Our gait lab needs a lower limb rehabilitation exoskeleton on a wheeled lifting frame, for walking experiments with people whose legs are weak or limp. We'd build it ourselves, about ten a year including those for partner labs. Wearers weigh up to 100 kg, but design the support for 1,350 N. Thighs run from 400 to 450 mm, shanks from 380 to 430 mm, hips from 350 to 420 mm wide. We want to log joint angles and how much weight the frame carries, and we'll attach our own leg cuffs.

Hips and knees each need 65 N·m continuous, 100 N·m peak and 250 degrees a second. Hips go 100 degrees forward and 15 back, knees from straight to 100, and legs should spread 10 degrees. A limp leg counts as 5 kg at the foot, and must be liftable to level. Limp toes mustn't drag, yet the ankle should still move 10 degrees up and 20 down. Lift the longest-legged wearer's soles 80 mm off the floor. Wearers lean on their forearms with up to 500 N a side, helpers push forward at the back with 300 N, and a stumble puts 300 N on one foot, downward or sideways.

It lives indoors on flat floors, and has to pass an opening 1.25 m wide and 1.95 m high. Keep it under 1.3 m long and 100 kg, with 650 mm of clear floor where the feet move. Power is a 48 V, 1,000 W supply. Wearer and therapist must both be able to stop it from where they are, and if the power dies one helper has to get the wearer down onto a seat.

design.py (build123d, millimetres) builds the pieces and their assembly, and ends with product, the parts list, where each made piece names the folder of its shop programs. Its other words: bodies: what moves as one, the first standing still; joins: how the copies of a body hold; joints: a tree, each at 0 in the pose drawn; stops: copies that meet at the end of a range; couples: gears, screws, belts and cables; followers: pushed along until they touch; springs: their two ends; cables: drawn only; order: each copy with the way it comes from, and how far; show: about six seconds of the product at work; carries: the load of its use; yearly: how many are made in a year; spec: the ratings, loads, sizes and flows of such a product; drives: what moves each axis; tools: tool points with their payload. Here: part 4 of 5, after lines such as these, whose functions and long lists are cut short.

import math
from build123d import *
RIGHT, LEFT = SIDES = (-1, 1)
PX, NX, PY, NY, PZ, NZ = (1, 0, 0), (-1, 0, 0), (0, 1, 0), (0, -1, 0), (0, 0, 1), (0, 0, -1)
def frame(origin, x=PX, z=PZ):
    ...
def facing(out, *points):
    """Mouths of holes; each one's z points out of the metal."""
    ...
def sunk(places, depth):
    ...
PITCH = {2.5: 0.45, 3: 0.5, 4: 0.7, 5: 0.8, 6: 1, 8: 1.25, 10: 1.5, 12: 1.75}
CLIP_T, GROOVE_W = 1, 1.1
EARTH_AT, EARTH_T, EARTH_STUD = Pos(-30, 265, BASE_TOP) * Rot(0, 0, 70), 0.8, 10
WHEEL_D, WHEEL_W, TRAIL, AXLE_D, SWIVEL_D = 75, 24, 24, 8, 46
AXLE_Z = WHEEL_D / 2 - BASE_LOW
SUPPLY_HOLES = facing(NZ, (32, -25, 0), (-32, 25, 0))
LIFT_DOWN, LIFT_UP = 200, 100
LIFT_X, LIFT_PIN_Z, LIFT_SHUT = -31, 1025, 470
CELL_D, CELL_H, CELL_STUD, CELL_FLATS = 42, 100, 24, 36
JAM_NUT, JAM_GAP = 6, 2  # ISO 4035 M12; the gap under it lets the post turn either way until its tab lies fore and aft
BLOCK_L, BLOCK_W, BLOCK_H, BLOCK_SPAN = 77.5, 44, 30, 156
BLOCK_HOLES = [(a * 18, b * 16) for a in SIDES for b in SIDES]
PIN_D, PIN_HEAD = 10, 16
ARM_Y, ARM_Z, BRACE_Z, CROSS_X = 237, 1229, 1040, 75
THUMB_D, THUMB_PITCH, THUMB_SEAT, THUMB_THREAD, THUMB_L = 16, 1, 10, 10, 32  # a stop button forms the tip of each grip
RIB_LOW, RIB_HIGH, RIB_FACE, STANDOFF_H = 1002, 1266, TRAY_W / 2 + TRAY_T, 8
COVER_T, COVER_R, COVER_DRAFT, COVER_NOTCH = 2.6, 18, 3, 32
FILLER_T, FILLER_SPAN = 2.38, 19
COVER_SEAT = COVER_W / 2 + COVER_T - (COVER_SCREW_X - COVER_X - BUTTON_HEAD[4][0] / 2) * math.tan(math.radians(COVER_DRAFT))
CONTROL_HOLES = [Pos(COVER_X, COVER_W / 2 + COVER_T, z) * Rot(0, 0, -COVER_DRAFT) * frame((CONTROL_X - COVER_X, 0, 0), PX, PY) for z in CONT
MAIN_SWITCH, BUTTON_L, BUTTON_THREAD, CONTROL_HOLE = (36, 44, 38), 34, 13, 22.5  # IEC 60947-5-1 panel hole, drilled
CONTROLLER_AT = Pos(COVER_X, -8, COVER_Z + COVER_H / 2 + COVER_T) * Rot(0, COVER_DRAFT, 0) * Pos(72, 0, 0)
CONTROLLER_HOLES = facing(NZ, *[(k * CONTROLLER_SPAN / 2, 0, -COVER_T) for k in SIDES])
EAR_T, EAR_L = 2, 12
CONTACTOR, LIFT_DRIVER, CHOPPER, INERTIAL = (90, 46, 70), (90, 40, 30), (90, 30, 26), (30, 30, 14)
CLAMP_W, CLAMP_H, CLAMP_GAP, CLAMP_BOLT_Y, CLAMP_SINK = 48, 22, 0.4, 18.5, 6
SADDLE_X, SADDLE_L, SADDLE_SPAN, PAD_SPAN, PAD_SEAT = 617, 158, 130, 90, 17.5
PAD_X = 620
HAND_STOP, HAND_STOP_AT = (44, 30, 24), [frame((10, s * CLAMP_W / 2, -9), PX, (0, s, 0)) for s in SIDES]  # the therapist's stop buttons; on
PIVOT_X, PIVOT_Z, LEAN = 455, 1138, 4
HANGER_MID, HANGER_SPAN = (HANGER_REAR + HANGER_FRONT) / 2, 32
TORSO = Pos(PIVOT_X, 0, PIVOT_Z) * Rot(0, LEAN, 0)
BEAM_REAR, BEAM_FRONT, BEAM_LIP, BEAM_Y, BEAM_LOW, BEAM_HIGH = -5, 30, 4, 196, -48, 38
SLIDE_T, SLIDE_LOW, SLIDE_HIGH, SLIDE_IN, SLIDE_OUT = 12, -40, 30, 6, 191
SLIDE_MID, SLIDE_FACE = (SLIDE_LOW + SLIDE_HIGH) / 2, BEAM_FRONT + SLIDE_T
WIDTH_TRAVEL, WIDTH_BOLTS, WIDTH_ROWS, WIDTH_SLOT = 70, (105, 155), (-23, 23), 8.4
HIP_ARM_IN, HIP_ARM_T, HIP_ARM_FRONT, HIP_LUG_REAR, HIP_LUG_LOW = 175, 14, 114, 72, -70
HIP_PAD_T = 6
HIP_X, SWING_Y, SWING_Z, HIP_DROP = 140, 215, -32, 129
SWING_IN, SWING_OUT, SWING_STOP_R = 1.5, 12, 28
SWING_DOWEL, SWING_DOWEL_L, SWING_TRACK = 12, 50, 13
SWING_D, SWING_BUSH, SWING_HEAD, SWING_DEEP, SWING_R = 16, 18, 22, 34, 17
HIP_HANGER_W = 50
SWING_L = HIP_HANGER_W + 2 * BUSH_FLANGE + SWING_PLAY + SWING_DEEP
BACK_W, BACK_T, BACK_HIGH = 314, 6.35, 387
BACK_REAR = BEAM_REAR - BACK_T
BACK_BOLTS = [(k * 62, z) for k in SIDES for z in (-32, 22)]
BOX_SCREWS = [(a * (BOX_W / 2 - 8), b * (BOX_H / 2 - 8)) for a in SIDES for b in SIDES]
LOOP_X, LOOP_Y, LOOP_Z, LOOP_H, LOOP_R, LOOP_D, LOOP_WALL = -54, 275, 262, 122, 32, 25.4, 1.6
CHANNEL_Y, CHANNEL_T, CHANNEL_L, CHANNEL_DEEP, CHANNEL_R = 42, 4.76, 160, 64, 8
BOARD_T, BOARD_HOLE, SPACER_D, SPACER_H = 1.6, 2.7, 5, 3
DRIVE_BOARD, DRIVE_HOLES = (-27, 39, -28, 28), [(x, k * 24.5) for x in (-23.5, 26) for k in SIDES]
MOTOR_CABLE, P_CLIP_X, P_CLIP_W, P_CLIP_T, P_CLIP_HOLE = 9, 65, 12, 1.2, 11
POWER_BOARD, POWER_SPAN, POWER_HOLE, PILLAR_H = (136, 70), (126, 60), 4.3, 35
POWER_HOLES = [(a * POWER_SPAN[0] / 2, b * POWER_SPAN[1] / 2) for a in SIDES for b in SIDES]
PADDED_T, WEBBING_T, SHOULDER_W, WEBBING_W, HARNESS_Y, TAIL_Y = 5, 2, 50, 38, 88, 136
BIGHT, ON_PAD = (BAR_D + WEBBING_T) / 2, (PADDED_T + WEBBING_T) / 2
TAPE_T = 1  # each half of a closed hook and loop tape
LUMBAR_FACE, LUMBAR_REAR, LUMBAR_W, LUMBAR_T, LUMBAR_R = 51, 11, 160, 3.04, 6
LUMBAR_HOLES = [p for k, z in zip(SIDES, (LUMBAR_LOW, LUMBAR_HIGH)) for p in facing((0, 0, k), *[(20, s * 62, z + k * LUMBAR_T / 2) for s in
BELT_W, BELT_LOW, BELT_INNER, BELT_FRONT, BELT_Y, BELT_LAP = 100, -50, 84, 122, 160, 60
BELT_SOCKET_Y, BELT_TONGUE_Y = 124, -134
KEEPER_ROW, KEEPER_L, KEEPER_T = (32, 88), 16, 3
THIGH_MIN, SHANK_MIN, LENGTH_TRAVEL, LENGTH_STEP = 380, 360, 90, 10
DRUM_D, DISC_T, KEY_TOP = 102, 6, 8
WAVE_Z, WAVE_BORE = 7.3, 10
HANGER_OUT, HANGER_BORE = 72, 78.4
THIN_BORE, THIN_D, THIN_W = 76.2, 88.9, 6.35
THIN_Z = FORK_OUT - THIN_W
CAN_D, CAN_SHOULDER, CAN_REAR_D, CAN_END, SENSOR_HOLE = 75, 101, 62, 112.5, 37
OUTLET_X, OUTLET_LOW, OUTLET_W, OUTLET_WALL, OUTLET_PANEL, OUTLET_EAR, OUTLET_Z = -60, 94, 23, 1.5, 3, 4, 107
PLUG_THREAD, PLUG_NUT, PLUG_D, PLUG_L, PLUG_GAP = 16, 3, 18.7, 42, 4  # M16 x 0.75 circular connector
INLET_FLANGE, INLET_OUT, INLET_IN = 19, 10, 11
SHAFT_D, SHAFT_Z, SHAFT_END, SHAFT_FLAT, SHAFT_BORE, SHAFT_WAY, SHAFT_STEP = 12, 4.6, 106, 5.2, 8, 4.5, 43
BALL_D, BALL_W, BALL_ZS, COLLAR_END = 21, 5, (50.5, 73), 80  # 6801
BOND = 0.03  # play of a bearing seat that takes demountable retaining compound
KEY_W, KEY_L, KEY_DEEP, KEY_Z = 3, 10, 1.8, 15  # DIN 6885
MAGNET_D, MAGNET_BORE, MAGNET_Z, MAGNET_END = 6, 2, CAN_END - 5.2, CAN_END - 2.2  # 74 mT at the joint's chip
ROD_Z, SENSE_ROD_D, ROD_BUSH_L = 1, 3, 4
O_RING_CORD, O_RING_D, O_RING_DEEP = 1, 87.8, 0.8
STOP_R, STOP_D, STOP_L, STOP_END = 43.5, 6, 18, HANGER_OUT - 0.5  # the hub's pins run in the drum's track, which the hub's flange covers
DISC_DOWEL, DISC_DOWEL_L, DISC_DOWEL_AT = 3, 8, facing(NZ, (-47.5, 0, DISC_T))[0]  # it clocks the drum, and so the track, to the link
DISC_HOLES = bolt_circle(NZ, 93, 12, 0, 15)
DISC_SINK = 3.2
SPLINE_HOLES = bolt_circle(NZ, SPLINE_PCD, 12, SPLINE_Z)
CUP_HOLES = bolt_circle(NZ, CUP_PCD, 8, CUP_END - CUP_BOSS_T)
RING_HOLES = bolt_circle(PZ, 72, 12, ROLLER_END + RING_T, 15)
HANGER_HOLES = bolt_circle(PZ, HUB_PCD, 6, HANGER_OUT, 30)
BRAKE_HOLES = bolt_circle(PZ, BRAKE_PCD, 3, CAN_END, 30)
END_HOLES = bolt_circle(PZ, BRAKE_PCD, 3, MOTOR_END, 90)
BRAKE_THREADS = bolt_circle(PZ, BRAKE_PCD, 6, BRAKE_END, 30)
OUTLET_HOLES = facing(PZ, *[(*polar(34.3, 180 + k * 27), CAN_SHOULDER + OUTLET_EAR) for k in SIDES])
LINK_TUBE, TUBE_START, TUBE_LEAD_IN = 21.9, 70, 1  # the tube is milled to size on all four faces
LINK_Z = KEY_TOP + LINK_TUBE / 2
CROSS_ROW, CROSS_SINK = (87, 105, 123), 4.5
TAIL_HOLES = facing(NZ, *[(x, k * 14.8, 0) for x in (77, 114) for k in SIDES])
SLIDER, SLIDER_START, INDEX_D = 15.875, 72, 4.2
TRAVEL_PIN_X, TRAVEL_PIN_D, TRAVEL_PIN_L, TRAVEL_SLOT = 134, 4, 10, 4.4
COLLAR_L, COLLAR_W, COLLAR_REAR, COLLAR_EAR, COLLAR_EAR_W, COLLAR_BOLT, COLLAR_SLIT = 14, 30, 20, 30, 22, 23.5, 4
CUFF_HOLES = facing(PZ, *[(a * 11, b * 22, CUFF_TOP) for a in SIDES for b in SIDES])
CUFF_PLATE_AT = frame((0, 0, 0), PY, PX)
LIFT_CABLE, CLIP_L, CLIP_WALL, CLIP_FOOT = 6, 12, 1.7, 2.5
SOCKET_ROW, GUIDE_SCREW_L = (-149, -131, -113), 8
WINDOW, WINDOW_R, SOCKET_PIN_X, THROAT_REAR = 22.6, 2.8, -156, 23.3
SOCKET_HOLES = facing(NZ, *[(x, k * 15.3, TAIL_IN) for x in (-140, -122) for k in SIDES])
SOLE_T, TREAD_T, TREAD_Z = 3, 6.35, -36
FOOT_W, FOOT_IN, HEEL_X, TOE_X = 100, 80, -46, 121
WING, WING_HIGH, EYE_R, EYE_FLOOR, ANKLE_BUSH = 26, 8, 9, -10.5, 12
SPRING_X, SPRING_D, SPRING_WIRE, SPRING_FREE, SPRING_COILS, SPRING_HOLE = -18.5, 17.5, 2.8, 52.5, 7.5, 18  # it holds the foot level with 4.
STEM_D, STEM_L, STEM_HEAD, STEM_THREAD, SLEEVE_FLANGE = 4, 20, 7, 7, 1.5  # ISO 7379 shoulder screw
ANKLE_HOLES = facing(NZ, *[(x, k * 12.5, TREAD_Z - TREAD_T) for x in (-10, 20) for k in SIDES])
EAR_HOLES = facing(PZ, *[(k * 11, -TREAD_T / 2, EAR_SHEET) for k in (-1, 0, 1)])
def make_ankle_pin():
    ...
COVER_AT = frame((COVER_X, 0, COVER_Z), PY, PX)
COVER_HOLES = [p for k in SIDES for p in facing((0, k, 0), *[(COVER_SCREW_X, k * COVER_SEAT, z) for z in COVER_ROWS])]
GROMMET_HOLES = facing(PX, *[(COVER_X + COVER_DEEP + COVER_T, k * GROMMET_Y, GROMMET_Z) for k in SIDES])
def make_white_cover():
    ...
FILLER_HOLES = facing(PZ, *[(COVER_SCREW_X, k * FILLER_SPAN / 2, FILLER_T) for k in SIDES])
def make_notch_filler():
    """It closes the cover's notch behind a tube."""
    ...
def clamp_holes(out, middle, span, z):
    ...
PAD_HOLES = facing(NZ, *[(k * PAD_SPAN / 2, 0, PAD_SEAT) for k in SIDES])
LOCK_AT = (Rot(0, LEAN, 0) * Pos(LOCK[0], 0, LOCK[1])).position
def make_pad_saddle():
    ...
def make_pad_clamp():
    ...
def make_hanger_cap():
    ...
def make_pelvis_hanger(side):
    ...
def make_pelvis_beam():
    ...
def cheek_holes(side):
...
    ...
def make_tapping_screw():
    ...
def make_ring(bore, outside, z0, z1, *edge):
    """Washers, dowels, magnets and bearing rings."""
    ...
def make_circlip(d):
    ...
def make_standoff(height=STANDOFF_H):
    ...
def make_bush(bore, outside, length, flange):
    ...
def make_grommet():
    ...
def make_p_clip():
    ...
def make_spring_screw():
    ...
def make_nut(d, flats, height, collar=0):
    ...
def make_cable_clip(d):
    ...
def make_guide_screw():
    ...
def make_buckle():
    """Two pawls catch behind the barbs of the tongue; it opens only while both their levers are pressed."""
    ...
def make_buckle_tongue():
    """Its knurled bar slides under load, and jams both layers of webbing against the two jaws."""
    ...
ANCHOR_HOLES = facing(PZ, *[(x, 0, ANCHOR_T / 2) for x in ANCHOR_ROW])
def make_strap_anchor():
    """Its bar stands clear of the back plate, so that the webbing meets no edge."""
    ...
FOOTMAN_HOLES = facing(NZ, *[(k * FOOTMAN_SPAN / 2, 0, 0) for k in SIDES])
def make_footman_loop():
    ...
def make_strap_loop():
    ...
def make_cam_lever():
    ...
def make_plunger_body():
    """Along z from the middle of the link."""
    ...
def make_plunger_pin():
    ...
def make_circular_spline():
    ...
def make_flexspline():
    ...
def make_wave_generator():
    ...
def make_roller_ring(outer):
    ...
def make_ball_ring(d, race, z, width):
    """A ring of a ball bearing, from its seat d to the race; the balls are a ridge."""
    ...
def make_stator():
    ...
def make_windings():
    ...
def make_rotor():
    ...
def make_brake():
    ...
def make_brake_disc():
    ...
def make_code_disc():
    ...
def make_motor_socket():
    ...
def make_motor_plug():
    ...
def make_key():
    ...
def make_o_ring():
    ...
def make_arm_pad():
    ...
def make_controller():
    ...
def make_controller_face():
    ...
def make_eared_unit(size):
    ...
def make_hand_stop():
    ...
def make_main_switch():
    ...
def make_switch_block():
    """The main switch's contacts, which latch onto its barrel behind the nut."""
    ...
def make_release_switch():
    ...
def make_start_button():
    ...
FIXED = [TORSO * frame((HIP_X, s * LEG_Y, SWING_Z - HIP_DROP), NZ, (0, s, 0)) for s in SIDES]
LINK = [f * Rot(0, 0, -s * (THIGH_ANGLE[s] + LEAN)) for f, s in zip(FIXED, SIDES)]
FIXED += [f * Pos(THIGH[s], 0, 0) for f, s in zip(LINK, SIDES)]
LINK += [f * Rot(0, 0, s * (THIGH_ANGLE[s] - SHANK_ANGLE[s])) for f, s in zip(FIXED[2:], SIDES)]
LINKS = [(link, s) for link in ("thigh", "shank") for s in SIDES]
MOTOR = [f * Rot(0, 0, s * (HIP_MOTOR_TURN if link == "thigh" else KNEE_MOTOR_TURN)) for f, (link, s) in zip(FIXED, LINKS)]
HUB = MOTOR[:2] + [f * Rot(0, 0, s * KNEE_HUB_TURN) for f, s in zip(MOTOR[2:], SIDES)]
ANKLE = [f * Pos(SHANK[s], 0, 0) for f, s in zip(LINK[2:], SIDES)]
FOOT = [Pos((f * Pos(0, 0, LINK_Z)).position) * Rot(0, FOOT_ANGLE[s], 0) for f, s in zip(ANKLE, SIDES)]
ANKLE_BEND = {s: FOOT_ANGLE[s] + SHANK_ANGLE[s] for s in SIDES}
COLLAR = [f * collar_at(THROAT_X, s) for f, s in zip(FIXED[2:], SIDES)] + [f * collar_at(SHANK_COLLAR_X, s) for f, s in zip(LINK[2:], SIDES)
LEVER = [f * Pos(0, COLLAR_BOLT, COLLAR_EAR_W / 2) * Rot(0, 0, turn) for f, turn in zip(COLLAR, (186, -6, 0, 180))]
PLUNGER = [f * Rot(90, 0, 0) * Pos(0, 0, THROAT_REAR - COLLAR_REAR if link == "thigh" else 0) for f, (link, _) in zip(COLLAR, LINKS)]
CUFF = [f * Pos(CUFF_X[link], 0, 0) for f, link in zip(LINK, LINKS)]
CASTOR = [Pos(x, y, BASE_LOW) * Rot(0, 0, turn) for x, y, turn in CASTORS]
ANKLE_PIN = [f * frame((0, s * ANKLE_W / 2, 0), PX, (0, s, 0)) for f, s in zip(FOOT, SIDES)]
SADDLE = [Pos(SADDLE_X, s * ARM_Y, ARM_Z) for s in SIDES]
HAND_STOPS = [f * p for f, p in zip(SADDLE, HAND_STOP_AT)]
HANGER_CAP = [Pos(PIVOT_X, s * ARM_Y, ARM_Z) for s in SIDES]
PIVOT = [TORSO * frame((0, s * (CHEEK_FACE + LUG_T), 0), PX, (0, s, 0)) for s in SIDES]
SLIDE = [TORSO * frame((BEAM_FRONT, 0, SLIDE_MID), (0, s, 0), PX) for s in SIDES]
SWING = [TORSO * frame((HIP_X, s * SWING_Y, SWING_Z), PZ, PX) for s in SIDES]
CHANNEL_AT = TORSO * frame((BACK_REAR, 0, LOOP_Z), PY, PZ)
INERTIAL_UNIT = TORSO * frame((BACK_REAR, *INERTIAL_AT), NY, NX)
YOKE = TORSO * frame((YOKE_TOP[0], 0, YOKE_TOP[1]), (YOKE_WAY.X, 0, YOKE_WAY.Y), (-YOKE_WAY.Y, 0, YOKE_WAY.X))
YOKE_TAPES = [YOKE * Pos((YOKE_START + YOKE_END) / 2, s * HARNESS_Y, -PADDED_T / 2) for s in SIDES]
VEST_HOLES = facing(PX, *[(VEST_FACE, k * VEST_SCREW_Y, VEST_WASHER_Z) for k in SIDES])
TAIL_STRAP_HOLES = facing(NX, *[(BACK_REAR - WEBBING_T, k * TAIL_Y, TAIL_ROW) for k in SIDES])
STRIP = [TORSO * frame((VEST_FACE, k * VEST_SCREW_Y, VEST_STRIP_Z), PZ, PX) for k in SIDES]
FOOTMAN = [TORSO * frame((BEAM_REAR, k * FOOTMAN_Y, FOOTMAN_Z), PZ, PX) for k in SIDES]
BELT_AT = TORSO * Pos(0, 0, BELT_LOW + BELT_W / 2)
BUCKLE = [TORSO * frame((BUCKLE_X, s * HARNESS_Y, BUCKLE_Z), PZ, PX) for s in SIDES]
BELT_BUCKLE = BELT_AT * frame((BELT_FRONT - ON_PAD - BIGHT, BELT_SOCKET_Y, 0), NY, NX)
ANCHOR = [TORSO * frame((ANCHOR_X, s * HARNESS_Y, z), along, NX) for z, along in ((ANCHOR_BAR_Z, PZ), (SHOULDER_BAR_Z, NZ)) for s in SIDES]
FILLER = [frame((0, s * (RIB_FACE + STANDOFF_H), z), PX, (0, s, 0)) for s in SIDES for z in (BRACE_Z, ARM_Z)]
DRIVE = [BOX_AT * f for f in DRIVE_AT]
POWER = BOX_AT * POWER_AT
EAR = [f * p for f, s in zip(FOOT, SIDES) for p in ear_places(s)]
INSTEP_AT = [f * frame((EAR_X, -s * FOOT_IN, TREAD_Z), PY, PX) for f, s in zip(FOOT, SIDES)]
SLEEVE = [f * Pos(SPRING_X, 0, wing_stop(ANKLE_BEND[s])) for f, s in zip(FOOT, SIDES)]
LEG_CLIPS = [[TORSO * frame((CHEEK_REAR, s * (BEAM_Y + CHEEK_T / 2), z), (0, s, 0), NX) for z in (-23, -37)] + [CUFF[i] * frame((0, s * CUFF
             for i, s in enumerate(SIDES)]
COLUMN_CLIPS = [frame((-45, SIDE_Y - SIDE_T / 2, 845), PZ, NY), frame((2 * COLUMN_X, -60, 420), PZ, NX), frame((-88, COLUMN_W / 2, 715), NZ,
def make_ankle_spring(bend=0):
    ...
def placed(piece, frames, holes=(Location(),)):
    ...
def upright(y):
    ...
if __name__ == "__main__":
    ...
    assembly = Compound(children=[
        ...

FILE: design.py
        *placed(make_standoff(), sunk(COVER_HOLES, COVER_SEAT - RIB_FACE) + [f * p for f in FILLER for p in sunk(FILLER_HOLES, FILLER_T + STANDOFF_H)]),  # Standoff
        COVER_AT * make_white_cover(),  # White cover-1
        CONTROL_HOLES[0] * make_main_switch(),  # Main switch-1
        CONTROL_HOLES[0] * make_switch_block(),  # Main switch block-1
        CONTROL_HOLES[1] * make_release_switch(),  # Release switch-1
        CONTROL_HOLES[2] * make_start_button(),  # Start button-1
        *placed(make_ring(22, 29, -6, 0), sunk(CONTROL_HOLES, COVER_T)),  # Control nut
        *placed(make_screw("ISO7380", 4, 8), COVER_HOLES),  # Cover screw
        CONTROLLER_AT * make_controller(),  # Controller-1
        CONTROLLER_AT * make_controller_face(),  # Controller face-1
        *placed(make_screw("ISO7380", 4, 8), [CONTROLLER_AT], CONTROLLER_HOLES),  # Cover screw
        *placed(make_notch_filler(), FILLER),  # Notch filler
        *placed(make_screw("ISO7380", 4, 8), FILLER, FILLER_HOLES),  # Cover screw
        *placed(make_grommet(), GROMMET_HOLES + [BOX_AT * BOX_INLET]),  # Grommet
        *placed(make_pad_saddle(), SADDLE),  # Pad saddle
        *placed(make_pad_clamp(), SADDLE),  # Pad clamp
        *placed(make_screw("ISO4762", 4, 25), SADDLE, clamp_holes(NZ, 0, SADDLE_SPAN, CLAMP_SINK - CLAMP_H)),  # Clamp screw
        *placed(make_arm_pad(), SADDLE, [Pos(PAD_X - SADDLE_X, 0, CLAMP_H)]),  # Arm pad
        *placed(make_screw("ISO7380", 5, 12), SADDLE, PAD_HOLES),  # Pad screw
        *placed(make_hand_stop(), HAND_STOPS),  # Hand stop
        *placed(make_screw("ISO7380", 4, 8), HAND_STOPS, [Pos(k * (HAND_STOP[0] + EAR_L) / 2, 0, EAR_T) for k in SIDES]),  # Hand stop screw
        *placed(make_hanger_cap(), HANGER_CAP),  # Hanger cap
        *placed(make_screw("ISO4762", 4, 25), HANGER_CAP, clamp_holes(PZ, HANGER_MID, HANGER_SPAN, CLAMP_H - CLAMP_SINK)),  # Clamp screw
        Pos(PIVOT_X, -ARM_Y, PIVOT_Z) * make_pelvis_hanger(RIGHT),  # Right pelvis hanger-1
        Pos(PIVOT_X, ARM_Y, PIVOT_Z) * make_pelvis_hanger(LEFT),  # Left pelvis hanger-1
        *placed(make_ring(10.5, 20, 0, 2), PIVOT),  # Pivot washer
        *placed(make_screw("ISO7380", 10, 30), sunk(PIVOT, -2)),  # Pivot screw
        *placed(make_screw("ISO7380", 8, 30), [Pos(LOCK_AT)], PIVOT),  # Lock screw
        TORSO * make_cheek(RIGHT),  # Right cheek-1
        TORSO * make_cheek(LEFT),  # Left cheek-1

        *placed(make_screw("ISO4762", 8, 20), [TORSO], cheek_holes(RIGHT) + cheek_holes(LEFT)),  # Cheek screw
        TORSO * make_pelvis_beam(),  # Pelvis beam-1
        TORSO * frame((BACK_REAR, 0, 0), PY, PX) * make_back_plate(),  # Back plate-1
        *placed(make_screw("ISO7380", 6, 16), [TORSO], facing(NX, *[(BACK_REAR, y, z) for y, z in BACK_BOLTS])),  # Back screw
        *placed(make_thermal_pad(), DRIVE),  # Thermal pad
        *placed(make_ring(BOARD_HOLE, SPACER_D, 0, SPACER_H), DRIVE, [Pos(p) for p in DRIVE_HOLES]),  # Board spacer
        *placed(make_drive_board(), sunk(DRIVE, -SPACER_H)),  # Drive board
        *placed(make_screw("ISO4762", 2.5, 10), DRIVE, [Pos(x, y, SPACER_H + BOARD_T) for x, y in DRIVE_HOLES]),  # Board screw
        *placed(make_p_clip(), DRIVE, [Pos(P_CLIP_X, 0)]),  # P-clip
        *placed(make_standoff(PILLAR_H), [POWER], [Pos(x, y, -PILLAR_H) for x, y in POWER_HOLES]),  # Board pillar
        POWER * make_power_board(),  # Power board-1
        INERTIAL_UNIT * make_eared_unit(INERTIAL),  # Inertial unit-1
        *placed(make_screw("ISO7380", 4, 6), [INERTIAL_UNIT], [Pos(k * (INERTIAL[0] + EAR_L) / 2, 0, EAR_T) for k in SIDES]),  # Unit screw
        *placed(make_screw("ISO7380", 4, 6), [POWER], [Pos(x, y, BOARD_T) for x, y in POWER_HOLES]),  # Unit screw
        *placed(make_screw("ISO7380", 4, 8), DRIVE, [Pos(P_CLIP_X, P_CLIP_HOLE, EAR_T)]),  # P-clip screw
        BOX_AT * make_back_box(),  # Back box-1
        *placed(make_tapping_screw(), [BOX_AT], facing(NZ, *[(x, y, -BACK_T) for x, y in BOX_SCREWS])),  # Box screw
        CHANNEL_AT * make_handle_channel(),  # Handle channel-1
        *placed(make_screw("ISO7380", 5, 10), [CHANNEL_AT], CHANNEL_HOLES),  # Channel screw
        *placed(make_back_handle(), [TORSO * frame((LOOP_X, s * CHANNEL_Y, LOOP_Z), PZ, (0, s, 0)) for s in SIDES]),  # Back handle
        TORSO * frame((BEAM_REAR, 0, 0), PY, PX) * make_vest_back(),  # Vest back-1
        *placed(make_shoulder_strap(), upright(HARNESS_Y)),  # Shoulder strap
        YOKE * Pos(0, 0, -1.5 * PADDED_T - 2 * TAPE_T) * make_chest_yoke(),  # Chest yoke-1
        *placed(make_yoke_tape(), YOKE_TAPES),  # Yoke loop tape
        *placed(make_yoke_tape(), sunk(YOKE_TAPES, TAPE_T)),  # Yoke hook tape
        *placed(make_shoulder_webbing(), upright(HARNESS_Y)),  # Shoulder webbing
        *placed(make_strap_loop(), [YOKE], [Pos(x, s * HARNESS_Y, ON_PAD + WEBBING_T / 2) for s in SIDES for x in KEEPER_ROW]),  # Strap loop
        BELT_AT * make_waist_belt(),  # Waist belt-1
        TORSO * LUMBAR_AT * make_lumbar_plate(),  # Lumbar plate-1
        *placed(make_screw("ISO7380", 5, 16), [TORSO], LUMBAR_HOLES),  # Belt screw
        TORSO * Pos(0, 0, SLIDE_MID) * make_belt_sleeve(),  # Belt sleeve-1
        BELT_AT * frame((LUMBAR_FACE + PADDED_T, 0, 0), PY, PX) * make_lumbar_pad(),  # Lumbar pad-1
        BELT_AT * make_belt_tab(),  # Belt tab-1
        BELT_AT * make_belt_strap(),  # Belt strap-1
        *placed(make_buckle(), BUCKLE + [BELT_BUCKLE]),  # Buckle
        *placed(make_buckle_tongue(), BUCKLE + [BELT_AT * frame((BELT_INNER + ON_PAD + BIGHT, BELT_TONGUE_Y, 0), NY, PX)]),  # Buckle tongue
        *placed(make_leg_strap(), upright(HARNESS_Y)),  # Leg strap
        *placed(make_strap_anchor(), ANCHOR),  # Strap anchor
        *placed(make_screw("ISO7380", 6, 10), ANCHOR, ANCHOR_HOLES),  # Anchor screw
        *placed(make_tail_strap(), upright(TAIL_Y)),  # Tail strap
        *placed(make_ring(5.3, 15, 0, 1.2), [TORSO], VEST_HOLES + TAIL_STRAP_HOLES),  # Harness washer
        *placed(make_screw("ISO7380", 5, 12), [TORSO], sunk(VEST_HOLES + TAIL_STRAP_HOLES, -1.2)),  # Vest screw
        *placed(make_clamp_strip(), STRIP),  # Clamp strip
        *placed(make_screw("ISO10642", 5, 16), STRIP, STRIP_HOLES),  # Strip screw
        *placed(make_footman_loop(), FOOTMAN),  # Footman loop
        *placed(make_screw("ISO7380", 4, 12), FOOTMAN, sunk(FOOTMAN_HOLES, -BACK_T)),  # Footman screw
        *placed(make_width_slide(), SLIDE),  # Width slide
        *placed(make_ring(8.4, 16, 0, 1.6), SLIDE, [Pos(y, row, SLIDE_T) for y in WIDTH_BOLTS for row in WIDTH_ROWS]),  # Width washer
        *placed(make_screw("ISO7380", 8, 25), SLIDE, [Pos(y, row, SLIDE_T + 1.6) for y in WIDTH_BOLTS for row in WIDTH_ROWS]),  # Width screw
        *placed(make_screw("ISO10642", 6, 25), SLIDE, SLIDE_HOLES),  # Hip arm screw
        TORSO * make_hip_arm(RIGHT),  # Right hip arm-1
        TORSO * make_hip_arm(LEFT),  # Left hip arm-1
        *placed(make_hip_pad(), sunk(upright(HIP_ARM_IN - HIP_PAD_T / 2), HIP_PAD_T / 2)),  # Hip pad
        *placed(make_swing_pin(), sunk(SWING, HIP_X - HIP_ARM_FRONT + SWING_DEEP - SWING_L)),  # Swing pin
        *placed(make_screw("ISO7380", 8, 20), SWING, facing(NZ, (0, 0, HIP_LUG_REAR - HIP_X))),  # Swing screw
        *placed(make_ring(0, SWING_DOWEL, -SWING_DOWEL_L, 0, 0.6), SWING, [Pos(-SWING_STOP_R, 0, SWING_TRACK - 1 - HIP_HANGER_W / 2)]),  # Swing dowel
        *placed(make_bush(SWING_D + 0.02, SWING_BUSH, 17, 24), SWING, [facing((0, 0, k), (0, 0, k * HIP_HANGER_W / 2))[0] for k in SIDES]),  # Swing bush
        FIXED[0] * make_hip_hanger(RIGHT),  # Right hip hanger-1
        FIXED[1] * make_hip_hanger(LEFT),  # Left hip hanger-1
        FIXED[2] * make_knee_hanger(RIGHT),  # Right knee hanger-1
        FIXED[3] * make_knee_hanger(LEFT),  # Left knee hanger-1
        *placed(make_screw("ISO10642", 4, 12), MOTOR, HANGER_HOLES),  # Hanger screw
        *placed(make_motor_can(), MOTOR),  # Motor can
        *placed(make_stator(), MOTOR),  # Stator
        *placed(make_windings(), MOTOR),  # Windings
        *placed(make_brake(), MOTOR),  # Brake
        *placed(make_brake_disc(), MOTOR),  # Brake disc
        *placed(make_screw("ISO10642", 3, 8), MOTOR, BRAKE_HOLES),  # Brake screw
        *placed(make_encoder_board(), sunk(MOTOR, -CAN_END)),  # Encoder board
        *placed(make_motor_end(), MOTOR),  # Motor end
        *placed(make_screw("ISO10642", 3, 16), MOTOR, END_HOLES),  # Motor end screw
        *placed(make_cable_outlet(), MOTOR),  # Cable outlet
        *placed(make_screw("ISO4762", 3, 8), MOTOR, OUTLET_HOLES),  # Outlet screw
        *placed(make_motor_socket(), MOTOR, [INLET_AT]),  # Motor socket
        *placed(make_nut(PLUG_THREAD, 19, PLUG_NUT), MOTOR, [INLET_AT]),  # Socket nut
        *placed(make_motor_plug(), MOTOR, [INLET_AT]),  # Motor plug
        *placed(make_fixed_hub(), HUB),  # Fixed hub
        *placed(make_ring(0, STOP_D, -STOP_L, 0, 0.5), [f * p for f, link in zip(FIXED, LINKS) for p in sunk(stop_pins(*link), HANGER_OUT - STOP_END)]),  # Stop pin
        *placed(make_ball_ring(BALL_D, 15.1, 0, BALL_W), MOTOR, [Pos(0, 0, z) for z in BALL_ZS]),  # Shaft bearing outer
        *placed(make_ball_ring(SHAFT_D, 14.9, 0, BALL_W), MOTOR, [Pos(0, 0, z) for z in BALL_ZS]),  # Shaft bearing inner
        *placed(make_rotor_shaft(), MOTOR),  # Rotor shaft
        *placed(make_rotor_hub(), MOTOR),  # Rotor hub
        *placed(make_rotor(), MOTOR),  # Rotor
        *placed(make_code_disc(), MOTOR),  # Rotor magnet
        *placed(make_ring(SENSE_ROD_D + 0.05, SHAFT_BORE - BOND, SHAFT_END - ROD_BUSH_L, SHAFT_END, 0.3), MOTOR),  # Rod bush
        *placed(make_circlip(SHAFT_D), sunk(MOTOR, CLIP_T - BALL_ZS[0])),  # Bearing clip
        *placed(make_key(), MOTOR, [frame((WAVE_BORE / 2 - KEY_DEEP, 0, KEY_Z), PZ, PX)]),  # Key
        *placed(make_wave_generator(), MOTOR),  # Wave generator
        *placed(make_circlip(WAVE_BORE), sunk(MOTOR, CLIP_T - WAVE_Z)),  # Wave clip
        *placed(make_roller_ring(False), MOTOR),  # Output bearing inner
        *placed(make_roller_ring(True), LINK),  # Output bearing outer
        *placed(make_bearing_retainer(), HUB),  # Bearing retainer
        *placed(make_flexspline(), HUB),  # Flexspline
        *placed(make_screw("ISO4762", 6, 20), HUB, CUP_HOLES),  # Flexspline screw
        *placed(make_output_drum(), LINK),  # Output drum
        *placed(make_bearing_ring(), LINK),  # Bearing ring
        *placed(make_screw("ISO10642", 3, 8), LINK, RING_HOLES),  # Ring screw
        *placed(make_circular_spline(), LINK),  # Circular spline
        *placed(make_screw("ISO4762", 4, 20), LINK, SPLINE_HOLES),  # Spline screw
        *placed(make_o_ring(), sunk(LINK, -DISC_T - O_RING_DEEP / 2)),  # O-ring
        *placed(make_link_plate(), LINK),  # Link plate
        *placed(make_ring(0, DISC_DOWEL, -DISC_DOWEL_L, 0, 0.3), LINK, sunk([DISC_DOWEL_AT], -DISC_DOWEL)),  # Disc dowel
        *placed(make_screw("ISO4762", 3, 10), LINK, sunk(DISC_HOLES, DISC_SINK)),  # Disc screw
        *placed(make_encoder_rod(), LINK),  # Encoder rod
        *placed(make_ring(MAGNET_BORE, MAGNET_D, MAGNET_Z, MAGNET_END), LINK),  # Joint magnet
        *placed(make_fork(), LINK),  # Fork
        *placed(make_ball_ring(THIN_D, 82.7, THIN_Z, THIN_W), LINK),  # Fork bearing outer
        *placed(make_ball_ring(THIN_BORE, 82.5, THIN_Z, THIN_W), LINK),  # Fork bearing inner
        *placed(make_screw("ISO10642", 4, 16), LINK, TAIL_HOLES),  # Tail screw
        *placed(make_hip_cap(), MOTOR[:2]),  # Hip cap
        *placed(make_knee_cap(), MOTOR[2:]),  # Knee cap
        LINK[0] * make_thigh_tube(RIGHT),  # Right thigh tube-1
        LINK[1] * make_thigh_tube(LEFT),  # Left thigh tube-1
        *placed(make_shank_tube(), LINK[2:]),  # Shank tube
        *placed(make_screw("ISO4762", 4, 35), LINK, sunk(cross_holes(CROSS_ROW), CROSS_SINK)),  # Cross screw
        *placed(make_collar(), COLLAR[2:]),  # Collar
        *placed(make_cam_lever(), LEVER),  # Cam lever
        *placed(make_plunger_body(), PLUNGER),  # Plunger body
        *placed(make_plunger_pin(), PLUNGER),  # Plunger pin
        *placed(make_cuff_plate(), CUFF, [CUFF_PLATE_AT]),  # Cuff plate
        *placed(make_cuff_clamp(), CUFF),  # Cuff clamp
        *placed(make_screw("ISO4762", 4, 30), CUFF, sunk(CUFF_HOLES, 4)),  # Cuff screw
        *placed(make_cable_clip(LIFT_CABLE), COLUMN_CLIPS),  # Cable clip
        *placed(make_cable_clip(MOTOR_CABLE), LEG_CLIPS[0] + LEG_CLIPS[1]),  # Leg clip
        FIXED[2] * make_thigh_socket(RIGHT),  # Right thigh socket-1
        FIXED[3] * make_thigh_socket(LEFT),  # Left thigh socket-1
        *placed(make_guide_screw(), [f * p for f, s in zip(FIXED[2:], SIDES) for p in guide_holes(s, LINK_TUBE / 2 + 0.05 + GUIDE_SCREW_L)]),  # Guide screw
        *placed(make_shank_slider(), ANKLE),  # Shank slider
        *placed(make_ring(0, TRAVEL_PIN_D, 0, TRAVEL_PIN_L, 0.3), FIXED[2:], [Pos(SOCKET_PIN_X, 0, LINK_Z + COLLAR_W / 2 - TRAVEL_PIN_L)]),  # Travel pin
        *placed(make_ring(0, TRAVEL_PIN_D, 0, TRAVEL_PIN_L, 0.3), ANKLE, [Pos(TRAVEL_PIN_X - SHANK_MIN, 0, LINK_Z + 0.6)]),  # Travel pin
        *placed(make_screw("ISO10642", 4, 20), FIXED[2:], SOCKET_HOLES),  # Socket screw
        *placed(make_bush(PIN_D + 0.02, ANKLE_BUSH, 7, 18), ANKLE, [facing((0, 0, k), (0, 0, LINK_Z + k * SLIDER / 2))[0] for k in SIDES]),  # Ankle bush
        *placed(make_ankle_pin(), ANKLE_PIN),  # Ankle pin
        *placed(make_ankle_block(), FOOT),  # Ankle block
        FOOT[0] * Pos(SPRING_X, 0, TREAD_Z) * make_ankle_spring(),  # Ankle spring-1
        FOOT[1] * Pos(SPRING_X, 0, TREAD_Z) * make_ankle_spring(ANKLE_BEND[LEFT]),  # Left heel spring-1
        *placed(make_spring_sleeve(), SLEEVE),  # Spring sleeve
        *placed(make_spring_screw(), FOOT, [Pos(SPRING_X, 0, TREAD_Z)]),  # Spring screw
        FOOT[0] * make_foot_plate(RIGHT),  # Right foot plate-1
        FOOT[1] * make_foot_plate(LEFT),  # Left foot plate-1
        *placed(make_screw("ISO7380", 5, 16), FOOT, ANKLE_HOLES),  # Ankle screw
        *placed(make_sole(), [f * Pos(0, 0, TREAD_Z - TREAD_T - SOLE_T / 2) * Rot(90 - 90 * s, 0, 0) for f, s in zip(FOOT, SIDES)], [Pos(0, 0, -SOLE_T / 2)]),  # Sole
        *placed(make_heel_cup(), [f * Pos(HEEL_X, -s * FOOT_IN, TREAD_Z) * Rot(0, 0, 180) for f, s in zip(FOOT, SIDES)]),  # Heel cup
        *placed(make_toe_cap(), [f * Pos(TOE_X, -s * FOOT_IN, TREAD_Z) for f, s in zip(FOOT, SIDES)]),  # Toe cap
        *placed(make_instep_strap(), INSTEP_AT),  # Instep strap
        *placed(make_instep_tape(0), INSTEP_AT),  # Instep hook tape
        *placed(make_instep_tape(1), INSTEP_AT),  # Instep loop tape
        *placed(make_strap_ear(), EAR),  # Strap ear
        *placed(make_screw("ISO7380", 3, 10), EAR, EAR_HOLES),  # Instep screw
    ])


# Product

STEEL, TUBE_STEEL, ALLOY_STEEL, STAINLESS = "mild steel S235", "structural steel S355", "alloy steel 42CrMo4", "stainless steel 303"
AL6061, AL7075, AL5052 = "aluminium 6061-T6", "aluminium 7075-T6", "aluminium 5052-H32"
WHITE, CLOTH = "#ecece4 paint", "#1c1c1e fabric"
MADE = {
    (STEEL, WHITE): ["Base deck", "Base floor", "Outer wall", "Inner wall", "Base boss", "Nut bar", "Bulkhead", "Handle flange", "Push handle"],
    ("stainless steel 304", WHITE): ["Handle channel", "Back handle"],
    (TUBE_STEEL, WHITE): ["Arm tube", "Brace tube", "Strut", "Tray", "Tray rib"],
    (STEEL, "zinc steel"): ["Lift post"],
    (ALLOY_STEEL, "steel"): ["Fixed hub", "Bearing retainer", "Rotor shaft"],
    (ALLOY_STEEL, "nickel"): ["Swing pin", "Lower lift pin", "Upper lift pin"],
    (STAINLESS, "stainless steel"): ["Ankle pin", "Encoder rod"],
    ("spring steel", "steel"): ["Ankle spring", "Left heel spring"],
    ("phosphor bronze", "phosphor bronze"): ["Spring sleeve"],
    (AL6061, WHITE): ["Right column side", "Left column side", "Grip end"],
    (AL5052, WHITE): ["Front panel", "Rear panel", "Column lid"],
    (AL5052, "aluminium"): ["Battery strap", "Back plate", "Cuff plate", "Strap ear"],
    (AL5052, "black paint"): ["Clamp strip", "Lumbar plate"],
    (AL6061, "aluminium"): ["Foot bracket", "Right tongue", "Left tongue", "Pad saddle", "Pad clamp", "Hanger cap", "Right pelvis hanger", "Left pelvis hanger", "Right cheek", "Left cheek",
                            "Pelvis beam", "Width slide", "Right hip arm", "Left hip arm", "Motor can", "Rotor hub", "Output drum", "Bearing ring",
                            "Shank tube", "Collar", "Cuff clamp", "Ankle block", "Motor end"],
    (AL7075, "aluminium"): ["Right hip hanger", "Left hip hanger", "Right knee hanger", "Left knee hanger", "Link plate", "Fork", "Right thigh socket", "Left thigh socket", "Shank slider",
                            "Right foot plate", "Left foot plate", "Right thigh tube", "Left thigh tube"],
    ("ABS", "black plastic"): ["Slot blind"],
    ("ABS", "#ecece4 plastic"): ["White cover", "Notch filler"],
    ("PA12", WHITE): ["Tube end", "Hip cap", "Knee cap"],
    ("PA12", "#b4b4ac paint"): ["Back box"],
    ("PA12", "black paint"): ["Heel cup", "Cable outlet"],
    ("PA12", "#3a3e40 paint"): ["Toe cap"],
    ("fabric", CLOTH): ["Vest back", "Shoulder strap", "Shoulder webbing", "Chest yoke", "Waist belt", "Belt tab", "Belt strap", "Leg strap", "Tail strap", "Instep strap", "Belt sleeve"],
    ("foam", CLOTH): ["Lumbar pad"],
    ("rubber CR", "black rubber"): ["Hip pad", "Sole"],
    ("silicone", "grey rubber"): ["Thermal pad"],
    ("FR4", "green plastic"): ["Drive board", "Encoder board", "Power board"],
}
STANDARD = {  # cap screws are class 12.9, the others 10.9; all but the width and cuff screws are set with threadlocker
    "Supply screw": "ISO4762 M4x10", "Bracket screw": "ISO4762 M6x20", "Panel screw": "ISO7380 M4x10", "Lid screw": "ISO7380 M4x12", "Flange screw": "ISO7380 M6x16",
    "Rail screw": "ISO4762 M5x16", "Tongue screw": "ISO4762 M5x25", "Tray screw": "ISO4762 M6x20", "Unit screw": "ISO7380 M4x6", "Cover screw": "ISO7380 M4x8",
    "Clamp screw": "ISO4762 M4x25", "Pad screw": "ISO7380 M5x12", "Pivot washer": "ISO7089 M10", "Pivot screw": "ISO7380 M10x30", "Lock screw": "ISO7380 M8x30",
    "Cheek screw": "ISO4762 M8x20", "Back screw": "ISO7380 M6x16", "Box screw": "TAPPING 3.5x16", "Channel screw": "ISO7380 M5x10", "Blind screw": "ISO10642 M3x8",
    "Vest screw": "ISO7380 M5x12", "Anchor screw": "ISO7380 M6x10", "Width screw": "ISO7380 M8x25", "Hip arm screw": "ISO10642 M6x25", "Swing screw": "ISO7380 M8x20",
    "Hanger screw": "ISO10642 M4x12", "Board screw": "ISO4762 M2.5x10", "Shaft bearing outer": "BEARING 6801", "Shaft bearing inner": "BEARING 6801",
    "Flexspline screw": "ISO4762 M6x20", "Ring screw": "ISO10642 M3x8", "Spline screw": "ISO4762 M4x20", "Disc screw": "ISO4762 M3x10", "O-ring": "ORING 85x1",
    "Tail screw": "ISO10642 M4x16", "Cross screw": "ISO4762 M4x35", "Cuff screw": "ISO4762 M4x30", "Travel pin": "ISO2338 4x10",
    "Ankle screw": "ISO7380 M5x16", "Instep screw": "ISO7380 M3x10", "Width washer": "ISO7089 M8", "Earth nut": "ISO7040 M5", "Hand stop screw": "ISO7380 M4x8",
    "P-clip screw": "ISO7380 M4x8", "Strip screw": "ISO10642 M5x16", "Belt screw": "ISO7380 M5x16", "Footman screw": "ISO7380 M4x12", "Brake screw": "ISO10642 M3x8",
    "Motor end screw": "ISO10642 M3x16", "Outlet screw": "ISO4762 M3x8", "Socket screw": "ISO10642 M4x20",
}


def at(place, x=0, y=0, z=0):
    return [round(v, 4) for v in (place * Pos(x, y, z)).position]


def way(place, direction):
    return [round(v, 6) for v in (place * Pos(direction)).position - place.position]


def threads(holes, d, depth, male=False, pitch=None):
    return [{"male": male, "d": d, "pitch": pitch or PITCH[d], "from": at(h), "to": at(h, z=-depth)} for h in holes]


def unit(name, material, finish, grams, **more):
    return {"bought": name, "material": material, "finish": finish, "grams": grams, **more}


CASTOR_UNIT = "medical swivel castor 75 x 24, stem M12 x 25, total brake, 90 kg"
RAIL_UNIT = "profile rail 20, 580 long, with two carriages, 17.8 kN"
LIFT_UNIT = "electric linear actuator 24 V 5 A, 3000 N, 10 mm/s, stroke 300, self-locking, with Hall encoder, end switches, safety nut and hand drive"
MOTOR_UNIT = "frameless torque motor 70 x 18, bore 40, 1.25 N m, peak 3.5 N m, 48 V, delta winding 14 A with thermistor, 4100 rpm"
GEAR_UNIT = "strain wave reducer, high-torque cup component set 25, 80 to 1, 82 N m, peak 178 N m, boss for 8 x M6, ordered with a 10 mm keyed bore"
ROLLER_UNIT = "crossed roller bearing 40 x 65 x 10, sealed, 10.6 kN"
THIN_UNIT = "thin section bearing 76.2 x 88.9 x 6.35, radial, sealed, 5.8 kN"
BRAKE_UNIT = "thin spring-applied brake 1.5 N m, 48 V, 12 W to open and 2 W to hold open, bore 12 with flat, 56 x 14.5"
PLUNGER_UNIT = "index plunger M8x1, pin 4, travel 4.5, spring inside"
STOP_UNIT = "emergency stop button 22 mm, 40 mm head, twist release, 2 NC, one-piece body"
BUCKLE_UNIT = "quick-release harness buckle with sliding-bar adjuster for 38 mm webbing, 9 kN"
COMPUTER_UNIT = "fanless control computer 48 V 20 W with CAN"
CONNECTOR_UNIT = "keyed hybrid motor connector M16, panel socket with nut and cable plug with strain relief, crimp contacts, 3 x 20 A and 8 x 2 A, 63 V"
MAIN_UNIT = "rotary main switch 22 mm, two poles, 60 V DC 40 A, lockable"
YOKE_TAPE_UNIT, INSTEP_TAPE_UNIT = "sew-on hook and loop tape 50 mm", "sew-on hook and loop tape 25 mm"
ORIGIN = [Location()]
BARREL_THREAD = threads(ORIGIN, 22, BUTTON_THREAD, True, 1.5)
pieces = {name: {"folder": name.lower().replace(" ", "_"), "material": material, "finish": finish} for (material, finish), names in MADE.items() for name in names}
pieces |= {name: {"bought": standard} | ({"finish": "zinc steel"} if "screw" in name else {}) for name, standard in STANDARD.items()}
pieces |= {name: {"bought": STANDARD[name], "finish": "blackened steel"} for name in ("Cross screw", "Cuff screw", "Disc screw", "Bracket screw", "Lock screw")}
pieces |= {
    "Stop pin": unit("hardened dowel pin ISO 8734 6 x 18", "hardened steel", "steel", 4),
    "Disc dowel": unit("hardened dowel pin ISO 8734 3 x 8", "hardened steel", "steel", 0.4),
    "Swing dowel": unit("hardened dowel pin ISO 8734 12 x 50", "hardened steel", "steel", 44),
    "Post nut": unit("thin lock nut ISO 4035 M12", "steel", "zinc steel", 8, threads=threads([Pos(0, 0, JAM_NUT)], 12, JAM_NUT)),
    "Earth stud": unit("earthing weld stud M5 x 10", "mild steel", "copper", 1.8, threads=threads([Pos(0, 0, EARTH_STUD)], 5, EARTH_STUD - EARTH_T, True)),
    "Earth lug": unit("toothed earth ring lug for an M5 stud and 2.5 mm2 wire", "copper", "nickel", 1.2),
    "Fuse block": unit("covered blade fuse block 58 V, four separate ways, 3 x 2 A and 7.5 A", "PA6", "black plastic", 50),
    "Supply diode": unit("ideal diode module 60 V 30 A in a flanged case, with terminals", "aluminium", "black paint", 40),
    "Main switch": unit(MAIN_UNIT, "PA6", "black plastic", 20, threads=BARREL_THREAD),
    "Main switch block": unit(MAIN_UNIT, "PA6", "grey plastic", 90),
    "Release switch": unit("guarded latching selector switch 22 mm, 1 NO and 2 NC, 60 V DC 2 A, one-piece body", "PA6", "#d8b820 plastic", 35, threads=BARREL_THREAD),
    "Start button": unit("flush push button 22 mm, 1 NO, 60 V DC 1 A, one-piece body", "PA6", "#2a4c8c plastic", 20, threads=BARREL_THREAD),
    "Control nut": unit("ring nut M22 x 1.5 for panel controls", "PA6", "grey plastic", 2, threads=threads(ORIGIN, 22, 6, False, 1.5)),
    "Grip stop": unit("stop push button 16 mm, raised head, 2 NC with positive opening, 60 V DC 1 A, with lead", "PA6", "#ecece4 plastic", 10, threads=threads(ORIGIN, THUMB_D, THUMB_THREAD, True, THUMB_PITCH)),
    "Tube bush": unit("flanged nylon cable bush 6.4 x 9 x 5", "PA6", "white plastic", 0.3),
    "Motor socket": unit(CONNECTOR_UNIT, "zinc", "black paint", 14, threads=threads([Pos(0, 0, INLET_OUT)], PLUG_THREAD, INLET_OUT + OUTLET_PANEL, True, 0.75)),
    "Socket nut": unit(CONNECTOR_UNIT, "brass", "black paint", 3, threads=threads([Pos(0, 0, PLUG_NUT)], PLUG_THREAD, PLUG_NUT, False, 0.75)),
    "Motor plug": unit(CONNECTOR_UNIT, "zinc", "black plastic", 32, threads=threads([Pos(0, 0, INLET_OUT)], PLUG_THREAD, INLET_OUT - PLUG_GAP, False, 0.75)),

    "Yoke hook tape": unit(YOKE_TAPE_UNIT, "fabric", CLOTH, 1.6),
    "Yoke loop tape": unit(YOKE_TAPE_UNIT, "fabric", CLOTH, 1.6),
    "Instep hook tape": unit(INSTEP_TAPE_UNIT, "fabric", CLOTH, 0.8),
    "Instep loop tape": unit(INSTEP_TAPE_UNIT, "fabric", CLOTH, 0.8),
    "Cable bush": unit("flanged nylon cable bush 6.4 x 9 x 12.7", "PA6", "white plastic", 0.5),
    "Board spacer": unit("spacer 2.7 x 5 x 3, glass-filled nylon", "PA6-GF30", "white plastic", 0.06),
    "Spring screw": unit("shoulder screw ISO 7379 4 x 20, M3", "steel", "blackened steel", 3, threads=threads(ORIGIN, 3, STEM_THREAD, True)),
    "Guide screw": unit("thrust screw M6 x 8 with POM pad and locking patch", "steel", "blackened steel", 1.2, threads=threads(ORIGIN, 6, GUIDE_SCREW_L, True)),
    "Castor head": unit(CASTOR_UNIT, "steel", "zinc steel", 70, threads=threads([Pos(0, 0, 25)], 12, 25, True)),
    "Castor fork": unit(CASTOR_UNIT, "PA6-GF30", "#9a9e98 plastic", 110),
    "Castor pedal": unit(CASTOR_UNIT, "PA6", "#d8827a plastic", 10),
    "Castor wheel": unit(CASTOR_UNIT, "PA6", "#686e6e plastic", 100),
    "Power supply": unit("enclosed power supply 48 V 1000 W, 21 A, with fused and switched C14 inlet", "aluminium", "aluminium", 1900, threads=threads(SUPPLY_HOLES, 4, 8)),
    "Stop button": unit(STOP_UNIT, "PA6", "red plastic", 50, threads=BARREL_THREAD),
    "Stop button nut": unit(STOP_UNIT, "PA6", "grey plastic", 4, threads=threads(ORIGIN, 22, 6, False, 1.5)),
    "Hand stop": unit("emergency stop button in a flanged case, 30 mm head, twist release, 2 NC, with lead", "PA6", "red plastic", 60),
    "Rail": unit(RAIL_UNIT, "bearing steel", "steel", 1280),
    "Rail block": unit(RAIL_UNIT, "bearing steel", "steel", 300, threads=threads([Pos(x, y, BLOCK_H) for x, y in BLOCK_HOLES], 5, 6.5)),
    "Load cell": unit("in-line load cell 5 kN with amplifier, studs M12", "stainless steel", "stainless steel", 550,
                      threads=threads([Location(), Pos(0, 0, CELL_H + CELL_STUD)], 12, CELL_STUD, True)),
    "Lift actuator": unit(LIFT_UNIT, "aluminium", "dark grey paint", 1630),
    "Lift rod": unit(LIFT_UNIT, "stainless steel", "chrome", 830),
    "Pin clip": unit("shaft circlip DIN 471 10 x 1", "spring steel", "blackened steel", 0.4, flexible=True),
    "Wave clip": unit("shaft circlip DIN 471 10 x 1", "spring steel", "blackened steel", 0.4, flexible=True),
    "Bearing clip": unit("shaft circlip DIN 471 12 x 1", "spring steel", "blackened steel", 0.5, flexible=True),
    "Battery": unit("lithium buffer battery 48 V 5.7 Ah with charger, protection board, thermistor and 40 A fuse", "ABS", "#2a4c8c plastic", 1900),
    "Rescue battery": unit("primary lithium battery 48 V 1.4 Ah, 2 A, in a flat case with adhesive back", "ABS", "#d8b820 plastic", 340),
    "Safety contactor": unit("two-channel safety relay with DC contactor 48 V 50 A, second safety contact, monitored manual reset, watchdog input and terminals", "PA6", "#d8b820 plastic", 350),
    "Lift driver": unit("DC motor driver, 48 V in, 24 V 10 A out, CAN, encoder and load cell inputs", "aluminium", "black paint", 140),
    "Brake chopper": unit("brake chopper 55 V with resistor, 100 W", "aluminium", "aluminium", 150),
    "Inertial unit": unit("inertial measuring unit 48 V 0.5 W, CAN", "aluminium", "#d06818 paint", 25),
    "Controller": unit(COMPUTER_UNIT, "aluminium", "black paint", 520, threads=threads(sunk(CONTROLLER_HOLES, COVER_T), 4, 8)),
    "Controller face": unit(COMPUTER_UNIT, "aluminium", "#aab0bc paint", 25),
    "Standoff": unit("hexagon standoff M4 x 8, male and female", "brass", "nickel", 2.5,
                     threads=threads(ORIGIN, 4, 4.5, True) + threads([Pos(0, 0, STANDOFF_H)], 4, 7)),
    "Grommet": unit("rubber grommet for a 16 mm hole, 16 x 12, 2.5 mm panel", "rubber", "black rubber", 1, flexible=True),
    "Board pillar": unit("hexagon standoff M4 x 35, male and female", "brass", "nickel", 12,
                         threads=threads(ORIGIN, 4, 4.5, True) + threads([Pos(0, 0, PILLAR_H)], 4, 7)),
    "P-clip": unit("nylon P-clip, a cable clamp for a 9 mm cable, M4", "PA6", "black plastic", 1),
    "Leg clip": unit("self-adhesive nylon cable clip for cables to 9 mm", "PA6", "grey plastic", 1),
    "Cable clip": unit("self-adhesive nylon cable clip for cables to 6 mm", "PA6", "grey plastic", 0.7),
    "Arm pad": unit("armrest pad 288 x 88, integral-skin polyurethane on a moulded core with two M5 nuts", "polyurethane", "#2a2a28 plastic", 290,
                    threads=threads(facing(NZ, *[(SADDLE_X - PAD_X + k * PAD_SPAN / 2, 0, 0) for k in SIDES]), 5, 10)),
    "Buckle": unit(BUCKLE_UNIT, "aluminium", "dark grey paint", 22),
    "Buckle tongue": unit(BUCKLE_UNIT, "aluminium", "aluminium", 33),
    "Strap anchor": unit("harness anchor plate with a round bar for 38 mm webbing, two M6 holes, 9 kN", "steel", "blackened steel", 60),
    "Strap loop": unit("rectangular webbing loop 25 mm", "acetal (POM)", "black plastic", 1),
    "Footman loop": unit("footman loop, 40 mm centres, tapped M4", "stainless steel", "stainless steel", 17, threads=threads(FOOTMAN_HOLES, 4, 7)),
    "Harness washer": unit("large washer ISO 7093 M5", "steel", "blackened steel", 1.4),
    "Swing bush": unit("flanged plain bush 16 x 18 x 17, flange 24, plastic", "PA6", "grey plastic", 1.7),
    "Ankle bush": unit("flanged plain bush 10 x 12 x 7, flange 18, plastic", "PA6", "grey plastic", 0.6),
    "Stator": unit(MOTOR_UNIT, "laminated silicon steel", "steel", 161),
    "Windings": unit(MOTOR_UNIT, "copper, potted", "copper", 110),
    "Rotor": unit(MOTOR_UNIT, "steel ring with neodymium magnets", "nickel", 113),
    "Brake": unit(BRAKE_UNIT, "steel", "blackened steel", 190, threads=threads(BRAKE_THREADS, 3, 7)),
    "Brake disc": unit(BRAKE_UNIT, "steel", "steel", 20),
    "Rotor magnet": unit("magnetic nonius code disc 34.5, 32 and 31 pole pairs, on an aluminium hub with a 12 mm bore", "aluminium", "dark grey paint", 8),
    "Rod bush": unit("plain bush 3 x 8 x 4, oiled sintered bronze", "sintered bronze", "brass", 1.1),
    "Joint magnet": unit("encoder ring magnet 6 x 2 x 3, diametric", "neodymium", "nickel", 0.6),
    "Key": unit("parallel key DIN6885 A 3 x 3 x 10, steel C45", "steel C45", "steel", 0.7),
    "Wave generator": unit(GEAR_UNIT, "bearing steel", "steel", 126),
    "Flexspline": unit(GEAR_UNIT, "alloy steel", "steel", 84),
    "Circular spline": unit(GEAR_UNIT, "cast iron", "steel", 210),
    "Output bearing inner": unit(ROLLER_UNIT, "bearing steel", "steel", 67),
    "Output bearing outer": unit(ROLLER_UNIT, "bearing steel", "steel", 93),
    "Fork bearing inner": unit(THIN_UNIT, "bearing steel", "blackened steel", 30),
    "Fork bearing outer": unit(THIN_UNIT, "bearing steel", "steel", 34),
    "Cam lever": unit("quick-release cam clamping lever M5 x 22, lever 68 mm", "aluminium", "black paint", 32, threads=threads(ORIGIN, 5, COLLAR_EAR_W, True)),
    "Plunger body": unit(PLUNGER_UNIT, "stainless steel", "stainless steel", 11, threads=threads([Pos(0, 0, COLLAR_REAR)], 8, COLLAR_REAR - LINK_TUBE / 2 - 0.5, True, 1)),
    "Plunger pin": unit(PLUNGER_UNIT, "stainless steel", "stainless steel", 14),
}


def each(name, count=1, k=0):
    """The k-th set of count copies."""
    return [f"{name}-{k * count + n + 1}" for n in range(count)]


def kit(k, *items):
    """The k-th set of each of several pieces, given as a name or (name, count)."""
    return [copy for item in items for copy in each(*(item if isinstance(item, tuple) else (item, 1)), k)]


def put(copies, direction=None, travel=60, place=Location()):
    return {"put": copies, "from": way(place, direction), "travel": travel} if direction else {"put": copies}


def threaded(copies):
    return {"put": copies, "in_place": "threaded"}


def group(name, steps, *how):
    """Steps done aside, and the step that fits their result."""
    return [{"group": name, "steps": steps}, put(["@" + name], *how)]


def join(kind, first, *others):
    joins.extend([first, other, kind] for other in others)


def joint(name, kind, on, moves, place, axis, **more):
    joints.append({"name": name, "type": kind, "on": on, "moves": moves, "at": at(place), "axis": way(place, axis), **more})


def cable(d, finish, *stations):
    """A cable through stations (body, place, point, direction)."""
    cables.append({"d": d, "finish": finish, "through": [[body, at(place, *point), way(place, Vector(direction).normalized())] for body, place, point, direction in stations]})


def clipped(body, clip, d=LIFT_CABLE):
    return [(body, clip, (k * CLIP_L / 2, 0, CLIP_FOOT + d / 2), PX) for k in SIDES]


joins, joints, stops, couples, followers, drives, springs, cables = [], [], [], [], [], [], [], []
WORLD, NAME = Location(), {RIGHT: "right", LEFT: "left"}
bodies = {"frame": ["Base deck-1"], "carriage": kit(
    0, ("Rail block", 4), "Lift rod", "Upper lift pin", "Right tongue", "Left tongue", ("Tongue screw", 16), "Tray", ("Tray screw", 8), ("Tray rib", 2), "Arm tube", "Brace tube",
    ("Strut", 2), "Battery", "Battery strap", "Safety contactor", "Lift driver", "Brake chopper", ("Unit screw", 18), ("Standoff", 16), "White cover", ("Cover screw", 18),
    "Controller", "Controller face", ("Grommet", 3), ("Pad saddle", 2), ("Pad clamp", 2), ("Clamp screw", 16), ("Arm pad", 2), ("Pad screw", 4), ("Hanger cap", 2),
    "Right pelvis hanger", "Left pelvis hanger", ("Pivot washer", 2), ("Pivot screw", 2), ("Lock screw", 2), "Right cheek", "Left cheek", ("Cheek screw", 4), "Pelvis beam",
    "Back plate", ("Back screw", 4), "Power board", "Inertial unit", "Back box", ("Box screw", 4), "Handle channel", ("Channel screw", 4), ("Back handle", 2), "Vest back",
    ("Shoulder strap", 2), "Chest yoke", "Waist belt", ("Buckle", 3), ("Leg strap", 2), ("Tail strap", 2), ("Harness washer", 4), ("Vest screw", 4), ("Anchor screw", 8),
    ("Shoulder webbing", 2), ("Strap loop", 4), "Belt tab", "Belt strap", ("Buckle tongue", 3), ("Strap anchor", 4), ("Clamp strip", 2), ("Strip screw", 6), ("Belt screw", 4),
    "Lumbar plate", "Belt sleeve", "Lumbar pad", ("Yoke hook tape", 2), ("Yoke loop tape", 2), "Supply diode", "Main switch", "Main switch block", "Release switch", "Start button",
    ("Control nut", 3), ("Grip stop", 2), "Tube bush",
    ("Footman loop", 2), ("Footman screw", 4), ("Drive board", 4), ("Thermal pad", 4), ("Board spacer", 16), ("Board screw", 16), ("Board pillar", 4),
    ("P-clip", 4), ("P-clip screw", 4), ("Hand stop", 2), ("Hand stop screw", 4), "Rescue battery", ("Notch filler", 4), ("Grip end", 2),
    "Slot blind", ("Blind screw", 4), "Fuse block", ("Width washer", 8), ("Width screw", 8)) + kit(1, "Pin clip", "Stop button", "Stop button nut")}

joint("lift", "slide", "frame", "carriage", Pos(LIFT_X, 0, LIFT_PIN_Z), PZ, range=[-LIFT_DOWN, LIFT_UP])
drives.append({"joint": "lift", "by": ["Lift actuator-1", "Lift rod-1"], "rated": 3000, "peak": 3000, "speed": 10, "brake": True})  # it has no brake: its screw locks itself
for k, place in enumerate(CASTOR):
    bodies |= {f"castor {k + 1}": kit(k, "Castor fork", "Castor pedal"), f"wheel {k + 1}": kit(k, "Castor wheel")}
    joint(f"swivel {k + 1}", "hinge", "frame", f"castor {k + 1}", place, PZ)
    joint(f"wheel {k + 1}", "hinge", f"castor {k + 1}", f"wheel {k + 1}", place * Pos(TRAIL, 0, AXLE_Z), PY)

# The earth stud is stud-welded; the other welds are MAG or TIG seams, ground flush where they show.
join("weld", "Base deck-1", *kit(0, ("Outer wall", 2), ("Inner wall", 2), ("Base boss", 5), ("Nut bar", 2), ("Bulkhead", 2), "Earth stud"))
join("weld", "Base floor-1", *kit(0, ("Outer wall", 2), ("Inner wall", 2)))
join("weld", "Arm tube-1", *kit(0, "Brace tube", ("Strut", 2), "Tray", ("Tray rib", 2)))
join("weld", "Brace tube-1", *kit(0, ("Strut", 2), "Tray", ("Tray rib", 2)))
join("weld", "Tray-1", *each("Tray rib", 2))
join("weld", "Handle channel-1", *each("Back handle", 2))
join("glue", "Right column side-1", "Cable bush-1")
join("glue", "Left column side-1", "Cable clip-1", "Cable clip-3")
join("glue", "Rear panel-1", "Cable clip-2")
join("glue", "Arm tube-1", "Tube bush-1")
join("glue", "Battery-1", "Rescue battery-1")
join("sew", "Waist belt-1", "Belt tab-1", "Belt strap-1", "Belt sleeve-1")
join("glue", "Waist belt-1", "Lumbar pad-1")
join("tie", "Belt strap-1", "Buckle tongue-3")  # webbing is led round a bar, and is jammed there or sewn back on itself
join("tie", "Belt tab-1", "Buckle-3")
join("glue", "Back plate-1", *each("Thermal pad", 4))  # the pads are self-adhesive

for i, s in enumerate(SIDES):
    side, Side = NAME[s], NAME[s].capitalize()
    join("weld", *kit(i, "Bulkhead", "Outer wall", "Inner wall"))
    join("weld", *kit(i, "Handle flange", "Push handle"))
    join("glue", *kit(i, "Push handle", "Tube end"))
    join("glue", "Arm tube-1", *kit(i, "Grip end"))
    join("clamp", "Arm tube-1", *kit(i, "Pad saddle", "Pad clamp", "Hanger cap"), f"{Side} pelvis hanger-1")
    join("sew", *kit(i, "Shoulder strap", "Shoulder webbing", "Yoke loop tape"), "Vest back-1")
    join("sew", "Chest yoke-1", *kit(i, "Yoke hook tape"))
    join("sew", *kit(i, "Instep strap", "Instep hook tape", "Instep loop tape"))
    join("sew", *kit(i, "Shoulder webbing", ("Strap loop", 2)))
    join("tie", *kit(i, "Shoulder webbing", "Buckle"), *kit(i + 2, "Strap anchor"))
    join("tie", *kit(i, "Leg strap", "Strap anchor", "Buckle tongue"))
    join("tie", *kit(i, "Instep strap", ("Strap ear", 2)))
    join("glue", f"{Side} hip arm-1", *kit(i, "Hip pad"))
    join("press", f"{Side} hip arm-1", *kit(i, "Swing dowel"))
    clips = each("Leg clip", 3, i)
    join("glue", f"{Side} cheek-1", *clips[:2])
    join("glue", *kit(i, "Cuff clamp"), clips[2])
    bodies["carriage"] += clips[:2]
    join("press", f"{Side} hip hanger-1", *each("Swing bush", 2, i))  # the plastic bushes are sold oversize and drawn as fitted
    join("press", *kit(i, "Shank slider", ("Ankle bush", 2)))
    join("glue", f"{Side} foot plate-1", *kit(i, "Sole", "Heel cup", "Toe cap"))
    bodies |= {
        f"{side} hip arm": [f"{Side} hip arm-1", *kit(i, "Width slide", ("Hip arm screw", 3), "Hip pad", "Swing pin", "Swing screw", "Swing dowel")],
        f"{side} hip": [f"{Side} hip hanger-1", *each("Swing bush", 2, i)],
        f"{side} knee": [f"{Side} knee hanger-1", *kit(i, "Travel pin", ("Guide screw", 3), ("Socket screw", 4))],
        f"{side} ankle": kit(i, "Shank slider", ("Ankle bush", 2)) + kit(i + 2, "Travel pin"),
        f"{side} foot": [f"{Side} foot plate-1", *kit(i, "Ankle pin", "Ankle block", ("Ankle screw", 4), "Sole", "Heel cup", "Toe cap", "Instep strap", ("Strap ear", 2), ("Instep screw", 6),
                                                      "Instep hook tape", "Instep loop tape", "Spring screw"), *kit(i + 2, "Pin clip")],
        f"{side} spring sleeve": kit(i, "Spring sleeve"),
    }
    joint(f"{side} width", "slide", "carriage", f"{side} hip arm", SLIDE[i] * Pos(WIDTH_BOLTS[0], 0, 0), PX, range=[0, WIDTH_TRAVEL], holds_by=[f"Width washer-{4 * i + 1}", f"Width slide-{i + 1}"])
    joint(f"{side} abduction", "hinge", f"{side} hip arm", f"{side} hip", SWING[i], (0, 0, s), range=[-SWING_IN, SWING_OUT], holds_by="load")  # it swings freely with the wearer
    stops += [{"joint": f"{side} abduction", "at": end, "between": [f"Swing dowel-{i + 1}", f"{Side} hip hanger-1"]} for end in (-SWING_IN, SWING_OUT)]
